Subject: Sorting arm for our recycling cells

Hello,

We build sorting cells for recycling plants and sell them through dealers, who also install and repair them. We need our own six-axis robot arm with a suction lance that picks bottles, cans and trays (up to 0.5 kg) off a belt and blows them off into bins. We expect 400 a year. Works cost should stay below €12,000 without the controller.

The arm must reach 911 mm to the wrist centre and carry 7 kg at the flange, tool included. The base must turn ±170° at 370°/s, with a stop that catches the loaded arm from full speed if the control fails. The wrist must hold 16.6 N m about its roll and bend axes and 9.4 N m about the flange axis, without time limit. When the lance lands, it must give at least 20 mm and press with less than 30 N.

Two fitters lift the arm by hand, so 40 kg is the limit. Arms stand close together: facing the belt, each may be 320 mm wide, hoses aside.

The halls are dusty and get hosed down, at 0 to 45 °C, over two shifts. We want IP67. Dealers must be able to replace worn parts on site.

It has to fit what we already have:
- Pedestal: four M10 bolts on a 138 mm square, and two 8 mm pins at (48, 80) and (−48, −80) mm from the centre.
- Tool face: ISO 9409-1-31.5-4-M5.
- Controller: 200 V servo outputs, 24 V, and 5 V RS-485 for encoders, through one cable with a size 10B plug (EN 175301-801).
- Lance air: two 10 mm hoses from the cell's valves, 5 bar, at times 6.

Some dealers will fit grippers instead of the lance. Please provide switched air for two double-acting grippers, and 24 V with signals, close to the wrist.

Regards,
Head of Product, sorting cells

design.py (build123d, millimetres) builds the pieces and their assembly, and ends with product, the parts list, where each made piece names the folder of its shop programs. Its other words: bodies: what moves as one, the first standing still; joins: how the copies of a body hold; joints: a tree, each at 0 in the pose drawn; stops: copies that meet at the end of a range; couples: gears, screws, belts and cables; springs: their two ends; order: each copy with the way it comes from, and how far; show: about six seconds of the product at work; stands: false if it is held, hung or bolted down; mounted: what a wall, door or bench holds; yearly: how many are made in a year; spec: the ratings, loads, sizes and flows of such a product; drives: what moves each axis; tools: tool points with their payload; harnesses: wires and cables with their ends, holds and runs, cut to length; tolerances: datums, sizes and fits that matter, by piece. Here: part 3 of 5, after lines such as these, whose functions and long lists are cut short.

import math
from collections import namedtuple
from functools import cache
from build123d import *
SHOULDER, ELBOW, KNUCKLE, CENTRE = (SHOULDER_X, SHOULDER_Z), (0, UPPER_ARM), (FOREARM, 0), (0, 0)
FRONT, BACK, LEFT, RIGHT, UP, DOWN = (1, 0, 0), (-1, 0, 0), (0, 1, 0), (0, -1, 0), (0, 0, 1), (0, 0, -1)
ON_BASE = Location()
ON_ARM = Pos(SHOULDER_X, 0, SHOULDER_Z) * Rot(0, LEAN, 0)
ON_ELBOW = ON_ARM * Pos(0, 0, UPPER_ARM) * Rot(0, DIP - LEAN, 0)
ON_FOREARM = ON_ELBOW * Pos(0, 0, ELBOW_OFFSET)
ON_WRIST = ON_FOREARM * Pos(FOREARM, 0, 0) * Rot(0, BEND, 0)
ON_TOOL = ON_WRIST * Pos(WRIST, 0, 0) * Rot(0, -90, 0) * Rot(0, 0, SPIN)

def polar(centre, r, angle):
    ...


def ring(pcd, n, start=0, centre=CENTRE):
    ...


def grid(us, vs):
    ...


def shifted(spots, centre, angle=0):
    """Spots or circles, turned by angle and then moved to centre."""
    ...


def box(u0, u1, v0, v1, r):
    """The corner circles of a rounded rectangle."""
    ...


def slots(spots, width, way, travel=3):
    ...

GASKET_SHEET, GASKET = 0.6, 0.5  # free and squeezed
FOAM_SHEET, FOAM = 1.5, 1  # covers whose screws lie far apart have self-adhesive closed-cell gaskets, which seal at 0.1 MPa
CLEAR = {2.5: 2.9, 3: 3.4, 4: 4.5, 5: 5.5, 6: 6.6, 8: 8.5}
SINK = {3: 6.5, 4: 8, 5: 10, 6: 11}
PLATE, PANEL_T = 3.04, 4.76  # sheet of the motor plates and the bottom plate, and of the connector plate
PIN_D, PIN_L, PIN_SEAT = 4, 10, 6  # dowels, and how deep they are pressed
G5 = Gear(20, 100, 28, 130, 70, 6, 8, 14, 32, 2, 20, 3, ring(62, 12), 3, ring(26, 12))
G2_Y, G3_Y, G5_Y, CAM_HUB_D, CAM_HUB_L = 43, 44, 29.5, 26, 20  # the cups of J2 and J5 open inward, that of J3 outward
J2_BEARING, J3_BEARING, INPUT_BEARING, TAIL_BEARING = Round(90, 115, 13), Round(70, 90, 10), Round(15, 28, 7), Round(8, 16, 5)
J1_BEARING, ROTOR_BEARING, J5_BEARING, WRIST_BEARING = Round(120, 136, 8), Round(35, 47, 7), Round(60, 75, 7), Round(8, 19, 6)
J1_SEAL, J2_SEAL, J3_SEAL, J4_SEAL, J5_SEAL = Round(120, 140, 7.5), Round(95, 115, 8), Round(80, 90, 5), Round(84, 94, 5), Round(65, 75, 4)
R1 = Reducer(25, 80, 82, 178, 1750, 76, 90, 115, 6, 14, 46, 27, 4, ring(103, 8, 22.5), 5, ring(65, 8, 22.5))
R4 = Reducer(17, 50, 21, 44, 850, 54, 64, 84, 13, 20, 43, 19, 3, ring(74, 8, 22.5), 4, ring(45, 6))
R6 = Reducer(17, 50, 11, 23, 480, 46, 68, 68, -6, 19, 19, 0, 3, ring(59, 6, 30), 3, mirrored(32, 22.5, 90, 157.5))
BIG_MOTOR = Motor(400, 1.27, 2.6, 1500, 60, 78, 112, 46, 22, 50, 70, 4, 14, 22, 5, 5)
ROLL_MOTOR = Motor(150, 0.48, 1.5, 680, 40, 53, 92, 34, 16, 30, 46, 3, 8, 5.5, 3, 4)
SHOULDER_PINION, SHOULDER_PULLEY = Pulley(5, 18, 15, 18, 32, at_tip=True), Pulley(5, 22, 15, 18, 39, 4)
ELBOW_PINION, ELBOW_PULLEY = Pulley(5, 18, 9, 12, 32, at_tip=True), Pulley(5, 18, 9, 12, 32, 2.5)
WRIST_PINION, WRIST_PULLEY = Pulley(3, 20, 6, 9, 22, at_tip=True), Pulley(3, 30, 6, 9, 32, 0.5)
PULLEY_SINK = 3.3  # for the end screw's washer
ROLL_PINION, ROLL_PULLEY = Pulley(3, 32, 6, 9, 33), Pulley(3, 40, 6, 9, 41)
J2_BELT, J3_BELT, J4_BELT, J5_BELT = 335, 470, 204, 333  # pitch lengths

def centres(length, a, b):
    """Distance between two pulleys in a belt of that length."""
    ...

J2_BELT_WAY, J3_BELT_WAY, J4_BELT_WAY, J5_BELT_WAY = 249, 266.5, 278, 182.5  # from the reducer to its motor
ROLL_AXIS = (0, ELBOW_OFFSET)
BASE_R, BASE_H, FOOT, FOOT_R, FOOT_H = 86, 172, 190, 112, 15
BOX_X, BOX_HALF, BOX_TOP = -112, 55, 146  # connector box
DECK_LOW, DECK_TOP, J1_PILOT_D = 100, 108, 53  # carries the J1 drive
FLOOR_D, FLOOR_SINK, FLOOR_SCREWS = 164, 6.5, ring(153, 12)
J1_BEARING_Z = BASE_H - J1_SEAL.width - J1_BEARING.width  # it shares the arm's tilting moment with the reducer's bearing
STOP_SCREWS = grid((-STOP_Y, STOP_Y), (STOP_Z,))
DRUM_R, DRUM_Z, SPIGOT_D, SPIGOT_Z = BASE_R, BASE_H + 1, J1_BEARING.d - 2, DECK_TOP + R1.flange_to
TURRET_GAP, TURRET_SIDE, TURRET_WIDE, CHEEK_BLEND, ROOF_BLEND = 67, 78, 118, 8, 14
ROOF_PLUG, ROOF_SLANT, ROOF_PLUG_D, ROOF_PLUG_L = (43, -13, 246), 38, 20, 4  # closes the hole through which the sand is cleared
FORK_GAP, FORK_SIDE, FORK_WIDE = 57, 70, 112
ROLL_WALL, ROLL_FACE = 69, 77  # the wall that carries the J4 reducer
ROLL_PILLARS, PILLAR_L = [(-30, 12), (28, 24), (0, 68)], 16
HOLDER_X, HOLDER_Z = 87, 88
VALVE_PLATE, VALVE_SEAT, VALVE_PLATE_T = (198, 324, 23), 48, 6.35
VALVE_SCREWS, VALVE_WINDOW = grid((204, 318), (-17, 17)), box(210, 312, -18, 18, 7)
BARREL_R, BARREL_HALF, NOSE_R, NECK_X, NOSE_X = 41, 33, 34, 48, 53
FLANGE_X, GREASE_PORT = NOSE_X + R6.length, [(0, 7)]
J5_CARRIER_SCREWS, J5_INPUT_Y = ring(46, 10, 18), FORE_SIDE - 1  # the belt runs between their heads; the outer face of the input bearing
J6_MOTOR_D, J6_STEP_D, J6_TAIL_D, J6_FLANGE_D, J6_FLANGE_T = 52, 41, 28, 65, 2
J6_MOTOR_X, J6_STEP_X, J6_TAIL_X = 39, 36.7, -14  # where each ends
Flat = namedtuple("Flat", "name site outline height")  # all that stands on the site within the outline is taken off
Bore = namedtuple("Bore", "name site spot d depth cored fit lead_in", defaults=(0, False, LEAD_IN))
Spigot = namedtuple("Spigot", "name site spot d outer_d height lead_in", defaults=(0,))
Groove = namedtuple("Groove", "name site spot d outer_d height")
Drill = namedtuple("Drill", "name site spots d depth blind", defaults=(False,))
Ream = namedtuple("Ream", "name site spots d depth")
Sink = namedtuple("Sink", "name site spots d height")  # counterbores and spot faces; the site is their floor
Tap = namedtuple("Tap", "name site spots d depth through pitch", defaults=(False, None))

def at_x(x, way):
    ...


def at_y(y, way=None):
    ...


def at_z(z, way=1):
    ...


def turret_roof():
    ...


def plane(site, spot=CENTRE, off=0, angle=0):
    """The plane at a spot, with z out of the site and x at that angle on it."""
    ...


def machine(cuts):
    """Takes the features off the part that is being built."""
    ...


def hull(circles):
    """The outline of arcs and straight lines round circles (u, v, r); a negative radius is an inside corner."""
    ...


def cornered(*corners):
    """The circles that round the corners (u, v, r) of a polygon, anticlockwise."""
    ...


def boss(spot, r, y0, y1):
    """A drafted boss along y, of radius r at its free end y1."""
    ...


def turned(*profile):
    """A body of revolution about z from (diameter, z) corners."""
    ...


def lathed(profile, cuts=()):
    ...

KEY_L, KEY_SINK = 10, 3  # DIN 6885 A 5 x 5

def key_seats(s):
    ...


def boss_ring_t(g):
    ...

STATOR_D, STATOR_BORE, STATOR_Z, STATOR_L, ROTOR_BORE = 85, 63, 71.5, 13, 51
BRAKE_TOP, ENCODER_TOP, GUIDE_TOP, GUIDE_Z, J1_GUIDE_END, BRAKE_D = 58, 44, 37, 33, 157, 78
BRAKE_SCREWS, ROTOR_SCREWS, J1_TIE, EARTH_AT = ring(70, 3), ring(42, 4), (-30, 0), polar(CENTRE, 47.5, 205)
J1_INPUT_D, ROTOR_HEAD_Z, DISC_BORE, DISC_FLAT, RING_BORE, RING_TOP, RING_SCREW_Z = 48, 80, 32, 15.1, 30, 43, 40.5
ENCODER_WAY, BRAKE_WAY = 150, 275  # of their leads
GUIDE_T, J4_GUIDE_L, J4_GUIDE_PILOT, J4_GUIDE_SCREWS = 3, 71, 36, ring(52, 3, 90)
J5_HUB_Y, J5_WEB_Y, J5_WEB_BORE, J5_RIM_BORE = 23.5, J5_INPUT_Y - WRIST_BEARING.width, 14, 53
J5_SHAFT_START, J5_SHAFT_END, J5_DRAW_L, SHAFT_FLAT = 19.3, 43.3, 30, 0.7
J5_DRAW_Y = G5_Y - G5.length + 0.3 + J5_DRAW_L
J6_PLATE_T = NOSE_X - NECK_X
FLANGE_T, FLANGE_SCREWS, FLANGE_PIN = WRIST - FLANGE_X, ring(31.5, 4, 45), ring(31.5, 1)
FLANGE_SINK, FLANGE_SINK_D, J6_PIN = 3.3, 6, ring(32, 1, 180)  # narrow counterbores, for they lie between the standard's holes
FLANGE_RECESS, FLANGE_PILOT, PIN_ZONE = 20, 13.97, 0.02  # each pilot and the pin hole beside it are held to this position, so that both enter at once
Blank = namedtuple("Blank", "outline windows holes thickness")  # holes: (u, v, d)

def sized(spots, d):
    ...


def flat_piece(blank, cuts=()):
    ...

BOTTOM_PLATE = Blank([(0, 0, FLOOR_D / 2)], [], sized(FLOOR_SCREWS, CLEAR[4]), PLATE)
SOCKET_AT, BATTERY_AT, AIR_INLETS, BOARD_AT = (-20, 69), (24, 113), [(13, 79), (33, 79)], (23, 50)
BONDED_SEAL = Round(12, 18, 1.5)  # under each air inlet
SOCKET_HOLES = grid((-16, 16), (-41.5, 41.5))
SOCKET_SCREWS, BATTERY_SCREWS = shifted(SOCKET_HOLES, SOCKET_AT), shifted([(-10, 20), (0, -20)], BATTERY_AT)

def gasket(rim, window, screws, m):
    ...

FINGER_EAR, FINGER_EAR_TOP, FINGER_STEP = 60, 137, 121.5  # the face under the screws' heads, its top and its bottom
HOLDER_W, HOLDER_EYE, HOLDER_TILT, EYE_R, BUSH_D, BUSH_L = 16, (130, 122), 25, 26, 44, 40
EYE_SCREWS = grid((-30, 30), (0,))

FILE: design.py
def make_holder_cap():
    with BuildPart() as cap:
        with BuildSketch():
            Circle(EYE_R)
            RectangleRounded(72, 14, 2)
            Circle(BUSH_D / 2 - 3, mode=Mode.SUBTRACT)
        extrude(amount=HOLDER_W / 2, both=True)
        split(bisect_by=plane(at_y(0.5)))
        with Locations(plane(at_y(7))), Locations(*EYE_SCREWS):
            Hole(2.4, 7)
    return cap.part


HOSE_BUSH = [(35, -BUSH_L / 2), (BUSH_D - 6, -BUSH_L / 2), (BUSH_D, 3 - BUSH_L / 2), (BUSH_D, -8.3), (BUSH_D - 6, -8.3), (BUSH_D - 6, 8.3), (BUSH_D, 8.3),
             (BUSH_D, BUSH_L / 2 - 3), (BUSH_D - 6, BUSH_L / 2),
             (35, BUSH_L / 2), (24, 4), (24, -4)]


def make_hose_bush():
    return lathed(HOSE_BUSH)


# ================================================================ valve plate
VALVE_PORTS, EXHAUST_PORTS = grid((226, 237, 248), (0, 9)), grid((259,), (0, 9))
AIR_PORT, TOOL_SOCKET, MANIFOLD_SCREWS = (281, -10), (300, 2), grid((218, 267), (4.5,))
VALVE_TOP = VALVE_SEAT + VALVE_PLATE_T
VALVE_BLANK = Blank(box(VALVE_PLATE[0], VALVE_PLATE[1], -VALVE_PLATE[2], VALVE_PLATE[2], 4), [], [(*TOOL_SOCKET, 16.3)], VALVE_PLATE_T)
VALVE_PLATE_CUTS = [Tap("air ports", at_z(VALVE_PLATE_T), [*VALVE_PORTS, *EXHAUST_PORTS, AIR_PORT], 5, VALVE_PLATE_T, True),
                    Drill("screw holes", at_z(VALVE_PLATE_T), VALVE_SCREWS + MANIFOLD_SCREWS, CLEAR[3], VALVE_PLATE_T)]
VALVE_GASKET = gasket(VALVE_BLANK.outline, VALVE_WINDOW, VALVE_SCREWS, 3)
MANIFOLD = (214, 272, 15, 32)  # from and to, half width, depth
# It seals each port from the next, and the two screws' holes from the arm's inside
MANIFOLD_GASKET = Blank(box(MANIFOLD[0] - 1, MANIFOLD[1] + 1, -6, MANIFOLD[2], 4), [], [*sized(VALVE_PORTS + EXHAUST_PORTS, 5), *sized(MANIFOLD_SCREWS, 3.2)], GASKET_SHEET)


def make_manifold_gasket():
    return flat_piece(MANIFOLD_GASKET)


def make_valve_gasket():
    return flat_piece(VALVE_GASKET)


def make_valve_plate():
    return flat_piece(VALVE_BLANK, VALVE_PLATE_CUTS)


# ================================================================ tool; z = 0 is the flange's face
LANCE_X, BRACKET_BACK, BRACKET_HALF, BRACKET_H, JAW_H = 80, -41, 30, 119, 18
COLUMN_X, NOTCH_X, GUSSET_T, GUSSET_SINK, NECK_D, SPLIT = 27, 45, 6, 2, 40, 0.5
GUSSET = [(-26, -JAW_H), (COLUMN_X, -97)]
NOTCH = [(LANCE_X + 20, -JAW_H), (66, -JAW_H), (NOTCH_X, 12 - BRACKET_H / 2), (NOTCH_X, -12 - BRACKET_H / 2), (66, JAW_H - BRACKET_H), (LANCE_X + 20, JAW_H - BRACKET_H)]
BRACKET_R, BRACKET_PILOT, CAP_EAR, CAP_SIDE, CAP_NOSE = 8.2, FLANGE_RECESS - 0.03, 11.5, 17, 37
CAP_SCREWS, JAW_TOPS = grid((-25, 25), (-4.8, -13.2)), (0, JAW_H - BRACKET_H)
BRACKET_CUTS = [
    Spigot("pilot", at_z(0), CENTRE, BRACKET_PILOT, 2 * (LANCE_X + 8), 3),
    Flat("seat of the upper neck", at_z(-JAW_H - 1), [(LANCE_X, 0, NECK_D / 2)], JAW_H + 1),
    Drill("flange screws", at_z(0), FLANGE_SCREWS, CLEAR[5], JAW_H + 1),
    Ream("pin hole", at_z(0), FLANGE_PIN, 4.98, 7),
    Flat("seat of the lower neck", at_z(JAW_H + 1 - BRACKET_H, -1), [(LANCE_X, 0, NECK_D / 2)], JAW_H + 1),
    *(cut for side in (1, -1) for cut in (
        Flat("notch", at_y(-side, side), cornered(*sized(NOTCH, BRACKET_R)), BRACKET_HALF + 1),
        Flat("slope of the gussets", at_y(-side, side), cornered(*sized([(-60, -JAW_H), (-60, -140), (COLUMN_X, -140), *GUSSET[::-1]], BRACKET_R)), BRACKET_HALF + 1),
        Flat("face of the gusset", at_y(side * (BRACKET_HALF - GUSSET_SINK)), box(-40, COLUMN_X, -112, -JAW_H, 4.2), GUSSET_SINK))),
    Flat("room between the gussets", at_x(COLUMN_X, -1), box(GUSSET_T - BRACKET_HALF, BRACKET_HALF - GUSSET_T, -125, -JAW_H, BRACKET_R), COLUMN_X - GUSSET[0][0] + 6),
    Flat("room of the ejector", at_x(LANCE_X - 26.5, 1), box(GUSSET_T - BRACKET_HALF, BRACKET_HALF - GUSSET_T, JAW_H - BRACKET_H, -JAW_H, 3.3), 18),
    Tap("clamp screws", at_x(LANCE_X - SPLIT, 1), [(y, z + top) for top in JAW_TOPS for y, z in CAP_SCREWS], 4, 9.2),
]


def make_tool_bracket():
    """Inside corners have the cutter's radius"""
    with BuildPart() as bracket:
        with Locations((BRACKET_BACK, 0, 3)):
            Box(LANCE_X - SPLIT - BRACKET_BACK, 2 * BRACKET_HALF, BRACKET_H + 3, align=(Align.MIN, Align.CENTER, Align.MAX))
        machine(BRACKET_CUTS)
    return bracket.part


CAP_OUTLINE = cornered((SPLIT, -BRACKET_HALF, 0.5), (CAP_SIDE, -BRACKET_HALF, 10), (CAP_NOSE, -CAP_SIDE, 6), (CAP_NOSE, CAP_SIDE, 6), (CAP_SIDE, BRACKET_HALF, 10),
                       (SPLIT, BRACKET_HALF, 0.5))
CAP_CUTS = [Flat("seat of the neck", at_z(-JAW_H - 0.5), [(0, 0, NECK_D / 2)], JAW_H + 0.5),
            *(Flat("way of a screw head", at_x(CAP_EAR, 1), [(y, z, 3.7), (math.copysign(BRACKET_HALF + 1, y), z, 3.7)], 24) for y, z in CAP_SCREWS),
            Drill("screw holes", at_x(SPLIT, -1), CAP_SCREWS, CLEAR[4], CAP_EAR - SPLIT)]


def make_clamp_cap():
    with BuildPart() as cap:
        with BuildSketch():
            add(Face(hull(CAP_OUTLINE)))
        extrude(amount=-JAW_H)
        machine(CAP_CUTS)
    return cap.part


# The ejector has two ring slits: the lower one blows up the throat and sucks
EJECTOR_D, EJECTOR_HALF, THROAT_D, THROAT_HALF, STUB_D, NOZZLE_M, FINE = 52, BRACKET_H / 2 + 3, 20, 10, 35, 32, 1.5
EJECTOR_Z, PORTS, PORT_Y, G14, G38, PIPE_PITCH = -BRACKET_H / 2, [(0, 27), (0, -12)], 24, 13.16, 16.66, 1.337
EJECTOR_END = [(EJECTOR_D, EJECTOR_HALF - 5.6 - JAW_H), (EJECTOR_D - 5, EJECTOR_HALF - 3.1 - JAW_H), (NECK_D, EJECTOR_HALF - 3.1 - JAW_H), (NECK_D, EJECTOR_HALF - 2.9),
               (EJECTOR_D, EJECTOR_HALF - 2.9), (EJECTOR_D, EJECTOR_HALF - 0.5),
               (EJECTOR_D - 1, EJECTOR_HALF), (NOZZLE_M, EJECTOR_HALF), (NOZZLE_M, EJECTOR_HALF - 15), (NOZZLE_M - FINE, EJECTOR_HALF - 15),
               (NOZZLE_M - FINE, THROAT_HALF), (THROAT_D + 6, THROAT_HALF), (THROAT_D, THROAT_HALF - 6)]
EJECTOR = EJECTOR_END + [(d, -z) for d, z in EJECTOR_END[::-1]]
EJECTOR_CUTS = [Sink("port faces", at_y(PORT_Y), PORTS, 19, 2.5), Tap("G1/4 ports", at_y(PORT_Y), PORTS, G14, 10.5, True, PIPE_PITCH)]
NOZZLE_L, EXHAUST_L, INTAKE_L, TUBE_D, TUBE_BORE = EJECTOR_HALF - THROAT_HALF + 4, 41, 44, 24, 17

def nozzle_profile(stub, *mouth):
    """The shoulder bears on z = 0, and the nose points along z."""
    return [*mouth, (STUB_D - 2, -stub), (STUB_D, 1 - stub), (STUB_D, 0), (NOZZLE_M - 2.4, 0), (NOZZLE_M - 2.4, 3), (NOZZLE_M, 3), (NOZZLE_M, 12),
            (NOZZLE_M - 2, 13), (25, 13),
            (25, NOZZLE_L - 3.5), (21.5, NOZZLE_L), (THROAT_D - 1, NOZZLE_L)]


BLOW_NOZZLE = nozzle_profile(EXHAUST_L, (THROAT_D - 1, -10), (28, -EXHAUST_L))
SUCTION_NOZZLE = nozzle_profile(INTAKE_L, (THROAT_D - 1, 20 - INTAKE_L), (TUBE_D - FINE, 20 - INTAKE_L), (TUBE_D - FINE, 16 - INTAKE_L), (TUBE_D, 16 - INTAKE_L),
                                (TUBE_D, -INTAKE_L))

# The sleeve with the cup slides on the lance tube against a spring, in two bushes that span 79 mm. Heights count from the end of the suction nozzle.
LANCE_Z, STROKE = EJECTOR_Z - EJECTOR_HALF - INTAKE_L, 24
SLEEVE_TOP, SLEEVE_END, SLEEVE_D, SLEEVE_BORE, BUSH_END, HEAD_T, SEAT_T = -48, -133, 36, 29, -92, 6, 2
ADAPTER_TOP = BUSH_END - HEAD_T - STROKE
TIP_D, TIP_END, TIP_BUSH_D, SPRING_CUP_T = 20, ADAPTER_TOP - 8, 24, 1.5
LANCE_TUBE = [(TUBE_BORE, TIP_END - 0.5), (TIP_D - 1, TIP_END - 0.5), (TIP_D, TIP_END), (TIP_D, BUSH_END - HEAD_T), (27.4, BUSH_END - HEAD_T),
              (28.4, BUSH_END - HEAD_T + 0.5), (28.4, BUSH_END), (TUBE_D, BUSH_END), (TUBE_D, 12), (TUBE_D - 2, 13), (TUBE_BORE, 13)]
TIP_BUSH = [(TIP_D + 0.25, TIP_END), (TIP_BUSH_D - 1, TIP_END), (TIP_BUSH_D + 0.06, TIP_END + 1), (TIP_BUSH_D + 0.06, ADAPTER_TOP), (TIP_D + 1.25, ADAPTER_TOP),
            (TIP_D + 0.25, ADAPTER_TOP - 0.5)]
SPRING_CUP = [(32.5, -16), (STUB_D, -16), (STUB_D, -SEAT_T), (27.7, -SEAT_T), (27.7, -SEAT_T - SPRING_CUP_T), (32.5, -SEAT_T - SPRING_CUP_T)]
SPRING_SEAT = [(TUBE_D, -9), (26.5, -9), (27.5, -8.5), (27.5, -SEAT_T), (SLEEVE_D, -SEAT_T), (SLEEVE_D, 0), (TUBE_D, 0)]
SLIDE_BUSH = [(TUBE_D + 0.25, BUSH_END), (SLEEVE_BORE + 0.06, BUSH_END), (SLEEVE_BORE + 0.06, SLEEVE_TOP - 4), (SLEEVE_BORE - 1, SLEEVE_TOP - 3),
              (TUBE_D + 0.25, SLEEVE_TOP - 3)]
SLEEVE = [(NOZZLE_M, SLEEVE_END), (SLEEVE_D, SLEEVE_END), (SLEEVE_D, SLEEVE_TOP - 0.7), (SLEEVE_D - 1.4, SLEEVE_TOP), (TUBE_D + 1, SLEEVE_TOP),
          (TUBE_D + 1, SLEEVE_TOP - 3), (SLEEVE_BORE, SLEEVE_TOP - 3),
          (SLEEVE_BORE, BUSH_END - 1), (NOZZLE_M - FINE, BUSH_END - 3), (NOZZLE_M - FINE, SLEEVE_END + 14), (NOZZLE_M, SLEEVE_END + 14)]
CUP_Z = TIP_END - STROKE - 14
CUP_ADAPTER = [(G38, CUP_Z), (24, CUP_Z), (25, CUP_Z + 0.5), (25, SLEEVE_END - 3), (44, SLEEVE_END - 3), (44, SLEEVE_END), (NOZZLE_M - 2.4, SLEEVE_END),
               (NOZZLE_M - 2.4, SLEEVE_END + 3), (NOZZLE_M, SLEEVE_END + 3), (NOZZLE_M, ADAPTER_TOP - 1), (NOZZLE_M - 2, ADAPTER_TOP), (TIP_BUSH_D, ADAPTER_TOP),
               (TIP_BUSH_D, TIP_END), (TIP_D + 1, TIP_END), (TIP_D + 1, CUP_Z + 13), (15.3, CUP_Z + 13), (15.3, CUP_Z + 12), (G38, CUP_Z + 12)]
SPRING_SEAT_CUTS = [Flat("spanner flat", at_z(-SEAT_T - 0.5), shifted(box(16, 30, -18, 18, 5.2), CENTRE, a), SEAT_T + 0.5) for a in (0, 180)]
CUP_ADAPTER_CUTS = [Flat("spanner flat", at_z(CUP_Z + 7, -1), shifted(box(11, 25, -14, 14, 5.2), CENTRE, a), 7) for a in (0, 180)]
SPRING = dict(wire=1.6, outer=31, active_coils=4, free_length=58, fitted_length=-SEAT_T - SPRING_CUP_T - SLEEVE_TOP)


def make_ejector_body():
    return lathed(EJECTOR, EJECTOR_CUTS)


def make_blow_nozzle():
    return lathed(BLOW_NOZZLE)


def make_suction_nozzle():
    return lathed(SUCTION_NOZZLE)


def make_lance_tube():
    return lathed(LANCE_TUBE)


def make_spring_seat():
    """It is also the lock nut of the lance tube."""
    return lathed(SPRING_SEAT, SPRING_SEAT_CUTS)


def make_slide_bush():
    return lathed(SLIDE_BUSH)


def make_tip_bush():
    return lathed(TIP_BUSH)


def make_spring_cup():
    return lathed(SPRING_CUP)


def make_lance_sleeve():
    return lathed(SLEEVE)


def make_cup_adapter():
    return lathed(CUP_ADAPTER, CUP_ADAPTER_CUTS)


def make_lance_spring():
    return tube(SPRING["outer"] - 2 * SPRING["wire"], SPRING["outer"], 0, SPRING["fitted_length"])


# ================================================================ bought pieces
STAND, HANG = (Align.CENTER, Align.CENTER, Align.MIN), (Align.CENTER, Align.CENTER, Align.MAX)


def tube(bore, d, low, high):
    return turned((bore, low), (d, low), (d, high), (bore, high))


def hexagon(flats, low, high):
    with BuildPart() as prism:
        with BuildSketch(Plane.XY.offset(low)):
            RegularPolygon(flats / 2, 6, major_radius=False)
        extrude(amount=high - low)
    return prism.part


def block(circles, low, high):
    return Solid.extrude(Plane.XY.offset(low) * Face(hull(circles)), (0, 0, high - low))


def with_socket(profile, flats, top, depth):
    with BuildPart() as screw:
        add(turned(*profile))
        add(hexagon(flats, top - depth, top), mode=Mode.SUBTRACT)
    return screw.part


def shank(d, length):
    return [(0, -length), (0.8 * d, -length), (d, 0.1 * d - length)]


def make_cap_screw(d, length):
    head, flats = {3: (5.5, 2.5), 4: (7, 3), 5: (8.5, 4), 6: (10, 5), 8: (13, 6)}[d]
    return with_socket([*shank(d, length), (d, 0), (head, 0), (head, 0.9 * d), (head - 0.2 * d, d), (0, d)], flats, d, 0.55 * d)


def make_button_screw(d, length):
    head, flats, high = {3: (5.7, 2, 1.65), 4: (7.6, 2.5, 2.2), 5: (9.5, 3, 2.75), 6: (10.5, 4, 3.3)}[d]
    return with_socket([*shank(d, length), (d, 0), (head, 0), (head, 0.15 * high), (0.8 * head, 0.6 * high), (0.5 * head, high), (0, high)], flats, high, 0.6 * high)


def make_sunk_screw(d, length):
    return with_socket([*shank(d, length), (d, -0.62 * d), (2.24 * d, 0), (0, 0)], 2, 0, 0.4 * d)


def make_set_screw(d, length):
    return with_socket([(0, -length), (d - 1, -length), (d, 0.5 - length), (d, 0), (0, 0)], d / 2, 0, 2)


def make_vent(d, length, flats, high):
    """A sintered cap over a non-return valve."""
    with BuildPart() as vent:
        add([tube(0, d, -length, 0), hexagon(flats, 0, high / 2), turned((0, high / 2), (flats - 1, high / 2), (flats - 2, high), (0, high))])
        add(tube(0, d / 2, -length, high - 1), mode=Mode.SUBTRACT)
    return vent.part


def make_wear_sleeve():
    bore, top = J1_SEAL.d - 0.08, DRUM_Z - BASE_H + J1_SEAL.width
    return turned((bore, 0.3), (bore + 0.2, 0.3), (bore + 0.56, 1.3), (bore + 0.56, top), (bore, top))


def make_plug(d, length, head):
    return with_socket([*shank(d, length), (d, 0), (head, 0), (head, 1.4), (head - 1, 2), (0, 2)], 3, 2, 1.8)


def make_core_plug():
    d = ROOF_PLUG_D + 0.08
    return turned((0, 0), (0, -1), (d - 2, -1), (d - 2, -ROOF_PLUG_L), (d, -ROOF_PLUG_L), (d, -0.8), (d - 1.6, 0))


def make_washer(bore, d, thickness):
    return tube(bore, d, 0, thickness)


def make_pillar(d, length, stud):
    with BuildPart() as pillar:
        add(hexagon({3: 5.5, 4: 7}[d], 0, length))
        Cylinder(d / 2, stud, align=HANG)
        with Locations((0, 0, length)):
            Hole(d / 2, min(length - 1, 9))
    return pillar.part


def make_lip_seal(seal):
    """Drawn free: tight in its bore and on its shaft."""
    bore, d, width = seal.d - 0.4, seal.outer_d + 0.2, seal.width
    return turned((bore, 0.3 * width), (bore + 1.5, 0.3 * width), (bore + 3, width - 1.2), (d - 2.4, width - 1.2), (d - 2.4, 0), (d, 0), (d, width), (bore + 1.5, width),
                  (bore, 0.5 * width))


def raceway(t, gap):
    """The parting of a deep-groove bearing's rings."""
    d, ball, middle = (t.d + t.outer_d) / 2 + gap, (t.outer_d - t.d) / 4, t.width / 2
    return [(d, 0), (d, middle - ball / 2), (d + ball, middle - ball / 5), (d + ball, middle + ball / 5), (d, middle + ball / 2), (d, t.width)]


def make_bearing_outer(t):
    return turned(*raceway(t, 0.2), (t.outer_d, t.width), (t.outer_d, 0))


def make_bearing_inner(t):
    return turned(*raceway(t, -0.2), (t.d, t.width), (t.d, 0))


def make_key():
    return block(slots([CENTRE], BIG_MOTOR.key, 90, KEY_L - BIG_MOTOR.key)[0], 0, BIG_MOTOR.key)


def keyed_bore(motor, low, high):
    return tube(0, motor.shaft_d, low, high) + block(box(0, motor.shaft_d / 2 + 0.4 * motor.key + 0.2, -motor.key / 2 - 0.01, motor.key / 2 + 0.01, 0.1), low, high)


# Gear sets: the flexspline's boss stands on z = 0. The teeth are drawn smooth
def make_circular_spline(g):
    top = g.cup + g.width
    profile = [(spline_d(g) + 0.3, g.cup), (g.d - 1, g.cup), (g.d - 0.02, g.cup + 0.5), (g.d - 0.02, top - 0.5), (g.d - 1, top), (spline_d(g) + 0.3, top)]
    heads = [Sink("heads", at_z(g.cup + g.ring_m, -1), g.ring_holes, 5.8, g.ring_m)] * (g is G5)
    return lathed(profile, [Drill("screws", at_z(top), g.ring_holes, CLEAR[g.ring_m], g.width), *heads])


def make_flexspline(g):
    d, top = spline_d(g), g.cup + g.width
    profile = [(g.bore, 0), (g.boss_d, 0), (g.boss_d, 0.5), (d - 4, 0.5), (d, 2.5), (d, top), (d - 1.6, top), (d - 1.6, 2.9), (d - 4.8, 1.3), (g.boss_d, 1.3),
               (g.boss_d, g.boss_t), (g.bore, g.boss_t)]
    return lathed(profile, [Drill("screws", at_z(g.boss_t), g.boss_holes, CLEAR[g.boss_m], g.boss_t)])


def make_wave_generator(g):
    with BuildPart() as cam:
        add([tube(0, spline_d(g) - 2, g.cup + 1, g.cup + g.width - 0.3), tube(0, CAM_HUB_D, g.length - CAM_HUB_L, g.length)])
        add(keyed_bore(BIG_MOTOR, 0, g.length), mode=Mode.SUBTRACT)
    return cam.part


def make_j5_wave_generator():
    """Its hub has a blind bore with a flat, and a thread for the draw screw."""
    with BuildPart() as cam:
        add([tube(0, spline_d(G5) - 2, G5.cup + 1, G5.length - 0.3), tube(0, 10.5, G5_Y - J5_HUB_Y, G5.cup + 1)])
        add(d_shaft(WRIST_BEARING.d, 0, J5_CAM_THREAD.site.origin.Z), mode=Mode.SUBTRACT)
        machine([J5_CAM_THREAD])
    return cam.part


J5_CAM_THREAD = Drill("thread", at_z(G5_Y - J5_SHAFT_START + 0.3, -1), [CENTRE], 3, 3.2)


# Reducers: the output face is z = 0 and looks up. The case holds the circular spline and the crossed roller bearing.
def output_depth(r):
    return 2 * r.out_m


def input_d(r):
    return r.bore + 5 if r.bore else 12


def spline_d(r):
    return round(2.54 * r.size)


def flange_grip(r):
    """Metal under the heads of the flange's screws; those of J6 are sunk."""
    return r.flange_to - r.flange_from - 10.5 * (r is R6)


J4_GUIDE_THREADS = Drill("threads", at_z(-R4.length, -1), J4_GUIDE_SCREWS, 3, 6)


def make_reducer_case(r):
    front, floor, hole = min(r.flange_from, 3), 2 - r.length, input_d(r) + 0.6
    back, seat = at_z(-r.length, -1), at_z(flange_grip(r) - r.flange_to)
    with BuildPart() as case:
        add(turned((hole, -r.length), (r.body_d - 1.03, -r.length), (r.body_d - 0.03, 0.5 - r.length), (r.body_d - 0.03, -front), (r.out_d + 0.6, -front),
                   (r.out_d + 0.6, -output_depth(r) - 1.3), (spline_d(r) + 0.6, -output_depth(r) - 1.3), (spline_d(r) + 0.6, floor), (hole, floor)))
        add(turned((r.body_d - 2, -r.flange_to), (r.flange_d, -r.flange_to), (r.flange_d, -r.flange_from - 1.2), (r.flange_d - 1, -r.flange_from),
                   (r.body_d - 2, -r.flange_from)))
        machine([Drill("screws", seat, r.flange_holes, CLEAR[r.flange_m], flange_grip(r))])
        if r is R4:
            machine([Bore("pilot", back, CENTRE, J4_GUIDE_PILOT, 1.4), J4_GUIDE_THREADS])
        if r is R6:
            add(tube(41, r.out_d + 1, 0.5, -r.flange_from))
            machine([Sink("heads", seat, r.flange_holes, 6, 11), Bore("pilot", back, CENTRE, 26, 1.6), Groove("seam", at_z(-8), CENTRE, r.flange_d - 1, r.flange_d + 1, 0.8)])
    return case.part


def make_reducer_output(r):
    """The output disc with the flexspline's cup."""
    hole, deep = input_d(r) + 0.6 if r.bore else 0, output_depth(r) + 1
    with BuildPart() as output:
        add(turned((hole, 0), (hole, -deep), (spline_d(r) - 1.4, -deep), (spline_d(r) - 1.4, 2.5 - r.length), (spline_d(r), 2.5 - r.length), (spline_d(r), -deep),
                   (r.out_d - 0.03, -deep), (r.out_d - 0.03, -0.4), (r.out_d - 0.83, 0)))
        machine([Drill("threads", at_z(0), r.out_holes, r.out_m, output_depth(r))])
        if r is R6:
            machine([Bore("pilot", at_z(0), CENTRE, 14, 2.5), Ream("dowel hole", at_z(0), J6_PIN, PIN_D, 5)])
    return output.part


def keyed_end(motor, shoulder, pulley):
    """A shaft end with its key."""
    length = pulley.width - PULLEY_SINK - 0.3
    with BuildPart() as end:
        with Locations((0, 0, shoulder)):
            Cylinder(motor.shaft_d / 2 - 0.01, length, align=STAND)
            with Locations((motor.shaft_d / 2, 0)):
                Box(0.8 * motor.key, motor.key, length, align=STAND)
    return end.part


J1_INPUT_L, J4_INPUT_L, J4_INPUT_D, J4_PULLEY_SCREWS = DECK_TOP - DECK_LOW, 12.5, 32, ring(26, 4)


def hub_d(motor):
    """It bears on a bearing's inner ring only."""
    return {8: 11, 14: 19}[motor.shaft_d]


def end_thread(motor, shoulder, pulley):
    return Drill("thread", at_z(shoulder + pulley.width - PULLEY_SINK - 0.3), [CENTRE], motor.end_m, 12)


def input_threads(r):
    return Drill("threads", at_z(J1_INPUT_L if r is R1 else J4_INPUT_L), ROTOR_SCREWS if r is R1 else J4_PULLEY_SCREWS, 3, 6.5)


def make_reducer_input(r):
    """The wave generator: on a hollow shaft in the unit's own two bearings, or bored for a shaft with a flat."""
    with BuildPart() as shaft:
        add(tube(r.bore, spline_d(r) - 2, 3 - r.length, 8.5 - r.length))
        if r.bore:
            end = J1_INPUT_L if r is R1 else J4_INPUT_L
            add(tube(r.bore, input_d(r), 1.8 - r.length, end))
            add(tube(r.bore, J1_INPUT_D if r is R1 else J4_INPUT_D, 0.5, end))
            machine([Bore("pilot", at_z(end), CENTRE, r.bore + (4 if r is R1 else 2), 2.3), input_threads(r)])
        else:
            add(tube(0, input_d(r), 0.5 - r.length, 4 - r.length))
            add(d_shaft(6.02, -r.length, 0), mode=Mode.SUBTRACT)
    return shaft.part


def d_shaft(d, low, high):
    with BuildPart() as shaft:
        add(tube(0, d, low, high))
        split(bisect_by=Plane.YZ.offset(d / 2 - SHAFT_FLAT), keep=Keep.BOTTOM)
    return shaft.part


# Servo motors: the flange's face is z = 0. Brake and encoder are at the far end, with the two sockets.
def motor_threads(m):
    return Drill("threads", at_z(0), ring(m.pcd, 4, 45), m.screw_m, 9)


SOCKET_MOUTHS = [(10.2, 7.2, 6.2), (14.2, 5.4, 4.7)]  # Micro-Fit 2x3 and JST PHD 12


def motor_sockets(m):
    """Mouth and way out of the power socket and of the encoder socket."""
    return [((0, 8, -m.length), DOWN), ((0, -9, -m.length), DOWN)] if m.watts > ROLL_MOTOR.watts else [((-m.frame / 2, 0, 36 - m.length), BACK),
            ((-m.frame / 2, 0, 23 - m.length), BACK)]


def make_motor(m):
    half = m.frame / 2
    with BuildPart() as motor:
        Box(m.frame, m.frame, m.length - m.cap_l, align=HANG)
        Cylinder(m.corner_d / 2, m.length, align=HANG, mode=Mode.INTERSECT)
        add(turned((0, -m.length), (m.cap_d - 4, -m.length), (m.cap_d, 2 - m.length), (m.cap_d, -half), (0, -half)))
        Cylinder(m.pilot_d / 2, 2.5, align=STAND)
        add(motor_core(m, 0.3), mode=Mode.SUBTRACT)
        for (at, out), size in zip(motor_sockets(m), SOCKET_MOUTHS):
            with Locations(Plane(at, x_dir=FRONT if m.watts > ROLL_MOTOR.watts else LEFT, z_dir=out)):
                Box(*size, align=HANG, mode=Mode.SUBTRACT)
        machine([motor_threads(m)])
    return motor.part


def motor_core(m, gap=0):
    neck, d, end = m.shaft_d + 4 + 2 * gap, 0.5 * m.frame + 2 * gap, -0.5 * m.length - gap
    return turned((0, end), (d, end), (d, gap - 12), (neck, gap - 12), (neck, m.shoulder), (0, m.shoulder))


def make_motor_rotor(m, pulley):
    with BuildPart() as rotor:
        add(motor_core(m))
        add(keyed_end(m, m.shoulder, pulley))
        machine([end_thread(m, m.shoulder, pulley)])
    return rotor.part


J6_BOOT_X = J6_TAIL_X - 2


def make_j6_motor():
    """A flat motor with its brake and encoder in a slim tail, at whose end a moulded boot takes the strain of its leads. The flange bears on z = 0."""
    tail, step, back, front, d = J6_TAIL_X - NECK_X, J6_STEP_X - NECK_X, J6_MOTOR_X - NECK_X, J6_PLATE_T - 0.2, J6_MOTOR_D - 0.03
    profile = [(0, J6_BOOT_X - NECK_X), (7, J6_BOOT_X - NECK_X), (8, tail), (J6_TAIL_D - 4, tail), (J6_TAIL_D, tail + 2), (J6_TAIL_D, step), (J6_STEP_D, step),
               (J6_STEP_D, back), (d - 1, back), (d, back + 0.5), (d, 0), (J6_FLANGE_D, 0), (J6_FLANGE_D, J6_FLANGE_T), (d, J6_FLANGE_T), (d, front), (25.97, front),
               (25.97, front + 1.7), (14, front + 1.7), (14, front), (6.6, front), (6.6, 2.8), (30.6, 2.8), (30.6, -8.3), (0, -8.3)]
    return lathed(profile, [Drill("screws", at_z(J6_FLANGE_T), R6.flange_holes, CLEAR[3], J6_FLANGE_T)])


def make_j6_rotor():
    with BuildPart() as rotor:
        add(tube(0, 30, -8, 2.5))
        add(tube(0, 6, 2.5, 5.5))
        add(d_shaft(6, 5.5, 13.5))
    return rotor.part


def make_j1_stator():
    low, high = STATOR_Z, STATOR_Z + STATOR_L
    return turned((STATOR_BORE + 2, low - 5.5), (80.6, low - 5.5), (80.6, low), (STATOR_D, low), (STATOR_D, high), (80.6, high), (80.6, high + 5.5),
                  (STATOR_BORE + 2, high + 5.5), (STATOR_BORE, high), (STATOR_BORE, low))


def make_j1_rotor():
    return tube(ROTOR_BORE, STATOR_BORE - 1.2, STATOR_Z - 1, STATOR_Z + STATOR_L + 1)


def make_j1_brake():
    profile = [(39, ENCODER_TOP), (BRAKE_D, ENCODER_TOP), (BRAKE_D, BRAKE_TOP), (39, BRAKE_TOP), (39, BRAKE_TOP - 1.7), (61, BRAKE_TOP - 1.7), (61, BRAKE_TOP - 4.3),
               (39, BRAKE_TOP - 4.3)]
    return lathed(profile, [Drill("screws", at_z(BRAKE_TOP), BRAKE_SCREWS, CLEAR[3], 14)])


def make_j1_brake_disc():
    """It floats on two flats of the shaft."""
    with BuildPart() as disc:
        add(turned((0, BRAKE_TOP - 10), (38, BRAKE_TOP - 10), (38, BRAKE_TOP - 4), (60, BRAKE_TOP - 4), (60, BRAKE_TOP - 2), (0, BRAKE_TOP - 2)))
        with BuildSketch():
            Circle(DISC_BORE / 2)
            Rectangle(2 * DISC_FLAT + 0.04, DISC_BORE + 1, mode=Mode.INTERSECT)
        extrude(amount=BRAKE_TOP, mode=Mode.SUBTRACT)
    return disc.part


RING_D, ENCODER_BOOT = 44, 42.5
RING_THREAD = Drill("thread", at_x(-RING_D / 2, -1), [(0, RING_SCREW_Z)], 3, 7.2)


def make_j1_encoder():
    with BuildPart() as encoder:
        add(tube(RING_D + 1, BRAKE_D, GUIDE_TOP, ENCODER_TOP))
        add(boss((0, RING_SCREW_Z), 2.8, 30, ENCODER_BOOT).rotate(Axis.Z, ENCODER_WAY - 90))
        machine([Drill("screws", at_z(ENCODER_TOP), BRAKE_SCREWS, CLEAR[3], 7), Drill("way of the key", at_x(-BRAKE_D / 2, -1), RING_THREAD.spots, 4, 18)])
    return encoder.part


def make_j1_encoder_ring():
    return lathed([(RING_BORE, GUIDE_TOP + 1), (RING_D, GUIDE_TOP + 1), (RING_D, RING_TOP), (RING_BORE, RING_TOP)], [RING_THREAD])


# Round-tooth belts: the land lies LAND x pitch inside the pitch line, the back BACKING x pitch outside it.
LAND, BACKING, TOOTH = 0.12, 0.25, [(0.12, 0.37), (0.22, 0.3), (0.28, 0.17), (0.3, 0)]


def pitch_r(p):
    return p.teeth * p.pitch / math.tau


def make_pulley(p, motor=None):
    """Bored for a key or, on the J5 input, blind for a flat; without a motor, it is screwed to the hollow J4 shaft."""
    r = pitch_r(p) - LAND * p.pitch
    with BuildPart() as pulley:
        with BuildSketch():
            Circle(r)
            with PolarLocations(r, p.teeth):
                SlotOverall(0.86 * p.pitch, 0.66 * p.pitch, mode=Mode.SUBTRACT)
        extrude(amount=p.width)
        add(tube(0, p.flange_d, p.width - 1, p.width) if p.at_tip else tube(0, p.flange_d, 0, 1))
        if p.hub:
            add(tube(0, hub_d(motor), -p.hub, 0))
        if p is WRIST_PULLEY:
            with Locations((0, 0, p.width)):
                CounterBoreHole(CLEAR[3] / 2, SINK[3] / 2, J5_INPUT_Y + p.hub + p.width - J5_DRAW_Y)
            add(d_shaft(WRIST_BEARING.d, -p.hub, J5_SHAFT_END + 0.3 - J5_INPUT_Y - p.hub), mode=Mode.SUBTRACT)
        elif motor:
            with Locations((0, 0, p.width)):
                CounterBoreHole(CLEAR[motor.end_m] / 2, motor.shaft_d / 2 + 2.5, PULLEY_SINK)
            add(keyed_bore(motor, -p.hub, p.width - PULLEY_SINK), mode=Mode.SUBTRACT)
        else:
            add(tube(0, R4.bore + 1.97, -2, 0))
            Hole(R4.bore / 2)
            with Locations(*[(*s, p.width) for s in J4_PULLEY_SCREWS]):
                CounterBoreHole(CLEAR[3] / 2, 3, 3.5)
    return pulley.part


def belt_point(a, b, c, s, h):
    """The point s along the pitch line, clockwise from the top of pulley a, and h outside it."""
    r1, r2 = pitch_r(a), pitch_r(b)
    slant = math.degrees(math.asin((r1 - r2) / c))
    run, wrap = c * math.cos(math.radians(slant)), r2 * math.radians(180 - 2 * slant)
    if s < run:
        return polar(polar(CENTRE, r1 + h, 90 - slant), s, -slant)
    if s < run + wrap:
        return polar((c, 0), r2 + h, 90 - slant - math.degrees((s - run) / r2))
    if s < 2 * run + wrap:
        return polar(polar((c, 0), r2 + h, slant - 90), s - run - wrap, 180 + slant)
    return polar(CENTRE, r1 + h, slant - 90 - math.degrees((s - 2 * run - wrap) / r1))


def mesh_angles(length, a, b):
    """The angles at which a groove of each pulley takes a tooth of the belt."""
    c = centres(length, a, b)
    (x1, y1), (x2, y2) = (belt_point(a, b, c, (k + 0.5) * a.pitch, 0) for k in (length // a.pitch - 2, math.ceil(c / a.pitch) + 1))
    return math.degrees(math.atan2(y1, x1)), math.degrees(math.atan2(y2, x2 - c))


def make_belt(length, a, b):
    c, half = centres(length, a, b), [(u * a.pitch, -(LAND + depth) * a.pitch + 0.03) for u, depth in TOOTH]
    inside = [belt_point(a, b, c, (k + 0.5) * a.pitch + u, h) for k in range(length // a.pitch) for u, h in [(-u, h) for u, h in half[::-1]] + half]
    back = hull([(0, 0, pitch_r(a) + BACKING * a.pitch), (c, 0, pitch_r(b) + BACKING * a.pitch)])
    with BuildPart() as belt:
        extrude(Plane.XY.offset((a.width - a.belt) / 2) * Face(back, [Wire.make_polygon(inside)]), amount=a.belt, dir=UP)
    return belt.part


def make_tie_mount(d, length, width, high):
    """A saddle with a tunnel for the tie at each end, and a sunk screw between."""
    with BuildPart() as mount:
        Box(length, width, high, align=STAND)
        with Locations(*[(side * (length / 2 - 3.2), 0, high / 2) for side in (1, -1)]):
            Box(3.6, width, 1.3, mode=Mode.SUBTRACT)
        with Locations((0, 0, high)):
            CounterBoreHole(CLEAR[d] / 2, d + 0.2, high - 1.5)
    return mount.part


SOCKET_H, HOOD_L = 29, 82


def make_socket():
    """Bulkhead housing with its insert and two latches; z = 0 is the panel."""
    with BuildPart() as socket:
        add(block(box(-21.5, 21.5, -46.5, 46.5, 4), 0, 4))
        add(block(box(-21.5, 21.5, -36.5, 36.5, 5), 4, SOCKET_H))
        add(block(box(-17, 17, -32, 32, 2), -6, SOCKET_H + 10))
        for side in (1, -1):
            with BuildSketch(Plane.YZ):
                with Locations((side * 30, SOCKET_H - 4)):
                    SlotCenterToCenter(24, 9, rotation=90 + side * 15)
            latch = extrude(amount=24, both=True, mode=Mode.PRIVATE)
            add(latch - block(box(-21.6, 21.6, -50, 50, 0.1), SOCKET_H, 60))
        machine([Drill("screws", at_z(4), SOCKET_HOLES, CLEAR[4], 4)])
    return socket.part


def make_hood():
    """The controller cable's plug, with its gland."""
    with BuildPart() as hood:
        add(Solid.make_loft([Plane.XY.offset(z) * hull(box(-w, w, v, 36.5, r))
                             for z, w, v, r in ((0, 21.5, -36.5, 5), (HOOD_L - 22, 21.5, -36.5, 5), (HOOD_L - 3, 21, -28, 6), (HOOD_L, 18, -24, 6))], True))
        add(block(box(-17, 17, -32, 32, 2), 0, 10.5), mode=Mode.SUBTRACT)
        with Locations((0, 16)):
            add([hexagon(27, HOOD_L, HOOD_L + 7), tube(0, 23, HOOD_L + 7, HOOD_L + 12)])
    return hood.part


CELLS, CELL_Z, BATTERY_OUT = grid((-7.5, 7.5), (-7.5, 7.5)), -33, 17.3
LID_SCREWS = [(-10, 19.5), (10, -19.5)]
LID_THREADS = Drill("threads", at_z(BATTERY_OUT), LID_SCREWS, 3, 7)


def make_battery_box():
    with BuildPart() as case:
        add(block(box(-15.8, 15.8, -15.8, 15.8, 7.5), CELL_Z - 3, 0))
        add(block(box(-18, 18, -24, 24, 4), 0, BATTERY_OUT))
        screws = [(BATTERY_AT[0] - u, v - BATTERY_AT[1]) for u, v in BATTERY_SCREWS]
        machine([Drill("cells", at_z(BATTERY_OUT), CELLS, 14.6, BATTERY_OUT - CELL_Z), Drill("screws", at_z(3), screws, CLEAR[3], 3),
                 Sink("heads", at_z(3), screws, 6.2, BATTERY_OUT), LID_THREADS])
    return case.part


def make_battery_lid():
    return flat_piece(Blank(box(-18, 18, -24, 24, 4), [], sized(LID_SCREWS, CLEAR[3]), 3))


def make_cell():
    return turned((0, 0), (14.3, 0), (14.3, 49.1), (5.1, 49.1), (5.1, 50.3), (0, 50.3))


def make_air_inlet():
    """Rc1/4 outside, a 4 mm push-in inside."""
    with BuildPart() as inlet:
        add([hexagon(17, 0, 14), tube(0, 12, -16, 0)])
        add(turned((0, -16), (2.5, -16), (2.5, 3), (11.4, 3), (11.4, 14), (0, 14)), mode=Mode.SUBTRACT)
    return inlet.part


def make_thin_nut(d, flats):
    with BuildPart() as nut:
        add(hexagon(flats, 0, 3))
        Hole(d / 2)
    return nut.part


MANIFOLD_INLET, MANIFOLD_PLUG = (-9, -12), (0, -25)
VALVES, MANIFOLD_THREADS = (204, 258), Drill("threads", at_z(0), MANIFOLD_SCREWS, 3, 7)


def make_valve_manifold():
    """Three valves side by side under a base whose six working ports and two exhausts lie on the manifold gasket."""
    x0, x1, half, deep = MANIFOLD
    with BuildPart() as manifold:
        add(block(box(x0, x1, -half, half, 4), -16, 0))
        for y in (-10, 0, 10):  # each valve, and its lower solenoid end
            add([block(box(start, VALVES[1], y - 4.7, y + 4.7, 1), -deep, top) for start, top in ((x0 + 1, -16), (VALVES[0], -20.5))])
        machine([Drill("ports", at_z(0), VALVE_PORTS + EXHAUST_PORTS, 2.5, 10), Drill("supply", at_x(x0, -1), [MANIFOLD_INLET], 4, 5),
                 Flat("socket", at_x(VALVES[0] + 3.2, -1), shifted(box(-5.2, 5.2, -2.3, 2.3, 0.2), MANIFOLD_PLUG), 4), MANIFOLD_THREADS])
    return manifold.part


PUSH_IN = (12, 18.5)  # height of the hose's axis, and reach of the mouth


def make_push_in():
    high, reach = PUSH_IN
    with BuildPart() as fitting:
        add([tube(0, 5, -3, 0), hexagon(8, 0, 4), turned((0, 4), (9, 4), (11, 6), (11, high + 3.5), (7, high + 5.5), (0, high + 5.5))])
        with Locations(Plane.YZ.shift_origin((0, 0, high))):
            Cylinder(5, reach, align=STAND)
            Cylinder(1.2, reach, align=STAND, mode=Mode.SUBTRACT)
        add(tube(0, 2.8, -3, high + 2), mode=Mode.SUBTRACT)
    return fitting.part


def make_tool_socket():
    with BuildPart() as socket:
        add([tube(0, 16, -12, 0), hexagon(19, 0, 4), tube(0, 15, 4, 13)])
    return socket.part


def make_socket_cap():
    with BuildPart() as cap:
        add(turned((14.9, 4), (19, 4), (19, 13), (17.5, 16.5), (13, 19), (6, 20), (0, 20), (0, 13), (14.9, 13)))
        with Locations(Pos(-7, 0, 15) * Rot(0, -35, 0)):  # pull tab
            Box(1.2, 4.5, 30, align=STAND)
    return cap.part


ELBOW_FITTING = (16, 21)  # height of the hose's axis, and reach of the mouth


def make_hose_elbow():
    high, reach = ELBOW_FITTING
    with BuildPart() as fitting:
        add([tube(0, G14, -7, 0), hexagon(16, 0, 6), turned((0, 6), (15, 6), (15, high + 5), (11, high + 8), (0, high + 8))])
        with Locations(Plane.YZ.shift_origin((0, 0, high))):
            Cylinder(8.5, reach, align=STAND)
            Cylinder(3.5, reach, align=STAND, mode=Mode.SUBTRACT)
        add(tube(0, 8, -7, high + 4), mode=Mode.SUBTRACT)
    return fitting.part


CUP_L = 38


def make_cup_fitting():
    with BuildPart() as fitting:
        add([tube(0, G38, 0, 9), hexagon(19, -5, 0), tube(0, 17, -11, -5)])
        Hole(6.25)
    return fitting.part


def make_bellows_cup():
    return turned((17, -5), (17, -12), (38, -19), (22, -27), (47, -CUP_L), (50, 1 - CUP_L), (28, -27), (44, -19), (25, -11), (25, -5))


# ================================================================ places, bodies and order of assembly
PLACES, BODIES, JOINS, NAMED = {}, {"base": []}, [], {}


def on(frame, site, spot=CENTRE, off=0, angle=0):
    return frame * plane(site, spot, off, angle).location


def axis(place, way=UP):
    return [round(v, 6) + 0 for v in (place * Pos(*way)).position - place.position]


def where(place, spot=(0, 0, 0)):
    return [round(v, 4) + 0 for v in (place * Pos(*spot)).position]


def copy(piece, body, place):
    """Enters a copy of a piece, and gives its name."""
    PLACES.setdefault(piece, []).append(place)
    BODIES.setdefault(body, []).append(name := f"{piece}-{len(PLACES[piece])}")
    return name


def put(names, way, travel=60):
    """way is a direction, or, without a travel, a list of moves."""
    return {"put": [names] if isinstance(names, str) else list(names), **({"from": list(way), "travel": travel} if travel else {"path": way})}


def fit(piece, body, *places, travel=60):
    """Copies that go in along their own z."""
    return put([copy(piece, body, place) for place in places], axis(places[0]), travel)


def screws(piece, body, frame, site, spots, travel=60):
    return fit(piece, body, *[on(frame, site, s) for s in spots], travel=travel)


def group(name, steps, way, travel):
    return [{"group": name, "steps": steps}, put("@" + name, way, travel)]


def join(how, *pairs):
    JOINS.extend([*pair, how] for pair in pairs)


def reducer(joint, case_body, output_body, case_place, output_place, input_place):
    return [copy(f"{joint} reducer case", case_body, case_place), copy(f"{joint} reducer output", output_body, output_place),
            copy(f"{joint} wave generator", f"{joint} rotor" if joint in ("J1", "J6") else f"{joint} input", input_place)]


def bearing(piece, outer_body, inner_body, place, way=RIGHT):
    return put([copy(f"{piece} bearing outer ring", outer_body, place), copy(f"{piece} bearing inner ring", inner_body, place)], way, 40)


def flexspline(joint, g, body, place, screw):
    return [fit(f"{joint} flexspline", body, place), fit(f"{joint} boss ring", body, place * Pos(0, 0, g.boss_t)),
            screws(screw, body, place, at_z(g.boss_t + boss_ring_t(g)), g.boss_holes)]


def key(joint, place, seat, way=1):
    """It comes along the shaft, and drops into its keyway."""
    seated = on(place, at_x(BIG_MOTOR.shaft_d / 2 - KEY_SINK, 1), seat)
    return put(copy("Key", f"{joint} input", seated), [axis(seated, (0, 0, KEY_SINK + 0.2)), axis(place, (0, 0, 30 * way))], None)


def input_shaft(joint, s, place, cam_place, way):
    """The shaft with its wave generator and tail bearing."""
    body = f"{joint} input"
    join("glue", (f"{joint} wave generator-1", f"{joint} input shaft-1"))
    return group(f"{joint} shaft", [put(copy(f"{joint} input shaft", body, place), UP), key(joint, place, key_seats(s)[0], -1),
                                    put(copy(f"{joint} wave generator", body, cam_place), RIGHT),
                                    bearing("Tail", {"J2": "upper arm", "J3": "elbow"}[joint], body, place * Pos(0, 0, s.tail - TAIL_BEARING.width))], way, 130)


def trunnion_side(joint, t, outer_body, inner_body, frame, half):
    """Bearing and seal in a link's right side."""
    return [bearing(joint, outer_body, inner_body, on(frame, at_y(t.seal.width - half, 1))), fit(f"{joint} trunnion seal", outer_body, on(frame, at_y(t.seal.width - half)))]


def trunnion(joint, t, body, frame, side, centre, screw):
    place = on(frame, at_y(-side - t.shim, 1), centre)
    return [*(put(copy(f"{joint} {piece}", body, place), RIGHT) for piece in ("shim", "trunnion")), screws(screw, body, place, at_z(-t.flange_t, -1), t.holes)]


def pulley(piece, p, m, body, place):
    """A pulley with its washer and end screw, or with the draw screw of J5."""
    if p is WRIST_PULLEY:
        return [fit(piece, body, place), fit(f"Button screw M3x{J5_DRAW_L}", body, place * Pos(0, 0, J5_DRAW_Y - J5_INPUT_Y - p.hub))]
    washer, length = {4: (1, 10), 5: (2, 12)}[m.end_m]
    floor = p.width - PULLEY_SINK
    return [fit(piece, body, place), fit(f"Large washer M{m.end_m}", body, place * Pos(0, 0, floor)),
            fit(f"Button screw M{m.end_m}x{length}", body, place * Pos(0, 0, floor + washer))]


def motor(joint, m, body, place, rotor_place, plate_place):
    """A motor on its plate."""
    NAMED[joint] = [copy(f"Motor {m.watts} W", body, place), copy(f"Rotor {m.watts} W", f"{joint} rotor", rotor_place)]
    NAMED[joint + " place"] = place
    return [put(NAMED[joint], UP), put(copy(f"{joint} motor plate", body, plate_place), axis(place)),
            screws(f"Button screw M{m.screw_m}x{2 * m.screw_m + 2}", body, place, at_z(PLATE), motor_threads(m).spots)]


def belt_drive(joint, m, driven, pinion, body, frame, y, centre, motor_at, tilt, way, length, plate_screws):
    """Motor, pulleys and belt, on the left side of a link."""
    first, second = (way - a for a in mesh_angles(length, driven, pinion))
    spots, washer = shifted(plate_screws, motor_at, tilt), 0.8
    unit = motor(joint, m, body, on(frame, at_y(y), motor_at, 0, tilt), on(frame, at_y(y), motor_at, 0, second), on(frame, at_y(y + PLATE, -1), motor_at, 0, tilt))
    return [*group(joint + " motor", unit, LEFT, m.length + 40),
            screws(f"Washer M{m.screw_m}", body, frame, at_y(y + PLATE), spots), screws(f"Screw M{m.screw_m}x10", body, frame, at_y(y + PLATE + washer), spots),
            *pulley(f"{joint} pulley", driven, m, f"{joint} input", on(frame, at_y(y), centre, m.shoulder, first)),
            fit(f"{joint} belt", body, on(frame, at_y(y), centre, m.shoulder, way)),
            *pulley(f"{joint} motor pulley", pinion, m, f"{joint} rotor", on(frame, at_y(y), motor_at, m.shoulder, second))]


def limited(piece, body, place, seats, way):
    """A cover with the compression limiters that are pressed into it."""
    cover, sleeves = copy(piece, body, place), [copy("Compression limiter", body, seat) for seat in seats]
    join("press", *((sleeve, cover) for sleeve in sleeves))
    return group(piece.lower(), [put(cover, UP), put(sleeves, axis(seats[0], DOWN), 20)], way, 60)

def covers(gasket_piece, pieces, body, frame, side_y, spots, screw, grip, gap=GASKET):
    """Gasket, cover and screws on both sides of a link."""
    steps = []
    for side, piece in zip((1, -1), pieces):
        place, way = frame * Rot(180 * (side < 0 and pieces[0] == pieces[1]), 0, 0), (0, side, 0)
        steps.append(put(copy(gasket_piece, body, on(frame, at_y(side * side_y + gap * (side > 0), -1))), way))
        steps += limited(piece, body, place, [on(frame, at_y(side * side_y), s) for s in spots], way) if gap == FOAM else [put(copy(piece, body, place), way)]
        steps.append(screws(screw, body, frame, at_y(side * (side_y + gap + grip)), spots))
    return steps


AT_J1, AT_J4 = on(ON_BASE, at_z(DECK_TOP, -1)), on(ON_ELBOW, at_x(ROLL_FACE, -1), ROLL_AXIS)
AT_J6 = on(ON_WRIST, at_x(FLANGE_X, 1))
AT_J2, AT_J3 = on(ON_BASE, at_y(G2_Y, -1), SHOULDER), on(ON_ELBOW, at_y(G3_Y))
ON_CARRIER, ON_GEAR_CAP = on(ON_BASE, at_y(TURRET_SIDE, -1), SHOULDER), on(ON_ARM, at_y(FORK_SIDE, -1), ELBOW)
J2_KEY, J3_KEY = J2_BELT_WAY - mesh_angles(J2_BELT, SHOULDER_PULLEY, SHOULDER_PINION)[0], J3_BELT_WAY - mesh_angles(J3_BELT, ELBOW_PULLEY, ELBOW_PINION)[0]
ON_J2_SHAFT, ON_J3_SHAFT = on(ON_BASE, at_y(0, 1), SHOULDER, 0, J2_KEY), on(ON_ARM, at_y(0, 1), ELBOW, 0, J3_KEY)
AHEAD, ASTERN, ALONG_ARM = axis(ON_FOREARM, FRONT), axis(ON_FOREARM, BACK), axis(ON_ARM)
J4_FIRST, J4_SECOND = (J4_BELT_WAY + a for a in mesh_angles(J4_BELT, ROLL_PULLEY, ROLL_PINION))
J4_MOTOR_X = ROLL_WALL - PILLAR_L - PLATE
J4_PULLEY_AT = on(ON_ELBOW, at_x(ROLL_FACE, -1), ROLL_AXIS, J4_INPUT_L, J4_FIRST)
ON_J4_GUIDE, J4_PLATE_FACE = AT_J4 * Pos(0, 0, -R4.length), at_x(J4_MOTOR_X, 1)
AT_J5, ON_J5_CARRIER = on(ON_FOREARM, at_y(G5_Y, -1), KNUCKLE), on(ON_FOREARM, at_y(0, 1), KNUCKLE)
J5_KEY = J5_BELT_WAY - mesh_angles(J5_BELT, WRIST_PULLEY, WRIST_PINION)[0]
ON_J5_SHAFT, ON_J6_MOTOR = on(ON_FOREARM, at_y(0, 1), KNUCKLE, 0, J5_KEY), on(ON_WRIST, at_x(NECK_X, 1))
PANEL, PANEL_IN = at_x(BOX_X - GASKET - PANEL_T, -1), at_x(BOX_X - GASKET, 1)
INLET_X, MANIFOLD_Z = PANEL.origin.X - BONDED_SEAL.width, VALVE_SEAT - GASKET
ON_BATTERY, ON_BOARD = on(ON_BASE, PANEL, BATTERY_AT, 0, 180), on(ON_BASE, PANEL_IN, BOARD_AT, 6)
ON_HOOD = on(ON_BASE, PANEL, SOCKET_AT, SOCKET_H, 180)
ON_HOLDER = on(ON_ELBOW, at_x(HOLDER_X, 1))
ON_EJECTOR, ON_LANCE = ON_TOOL * Pos(LANCE_X, 0, EJECTOR_Z), ON_TOOL * Pos(LANCE_X, 0, LANCE_Z)
TOOL_UP, TOOL_DOWN, TOOL_OUT = axis(ON_TOOL), axis(ON_TOOL, DOWN), axis(ON_TOOL, FRONT)
FLOOR_Z = FLOOR_SINK - GASKET - BOTTOM_PLATE.thickness
TURRET_TIE_WAY = 62

# Every thread is set with sealing thread locker. The flanges of the gears and their carriers, the trunnions, the J5 grease lid and the J6 motor,
# which have no gasket, get anaerobic flange sealant.
ORDER = [
    # J1
    put(copy("Base", "base", ON_BASE), UP),
    bearing("J1", "base", "turret", Pos(0, 0, J1_BEARING_Z), UP),
    fit("J1 seal", "base", Pos(0, 0, BASE_H - J1_SEAL.width)),
    *group("turret", [put(copy("Turret", "turret", ON_BASE), UP),
                      put(copy("J1 wear sleeve", "turret", Pos(0, 0, BASE_H - J1_SEAL.width)), DOWN),
                      fit("Core plug", "turret", on(ON_BASE, turret_roof())),
                      put(reducer("J1", "turret", "base", AT_J1, AT_J1, AT_J1), DOWN),
                      screws("Screw M4x16", "turret", AT_J1, at_z(-R1.flange_from), R1.flange_holes)], UP, 100),
    screws("Screw M5x16", "base", ON_BASE, at_z(DECK_LOW, -1), R1.out_holes, 130),
    put(copy("Stop finger", "turret", ON_BASE), [[-3, 0, 0], [0, 0, -18], [-80, 0, 0]], None),
    screws("Screw M8x22", "turret", ON_BASE, at_x(-FINGER_EAR, -1), STOP_SCREWS, 80),
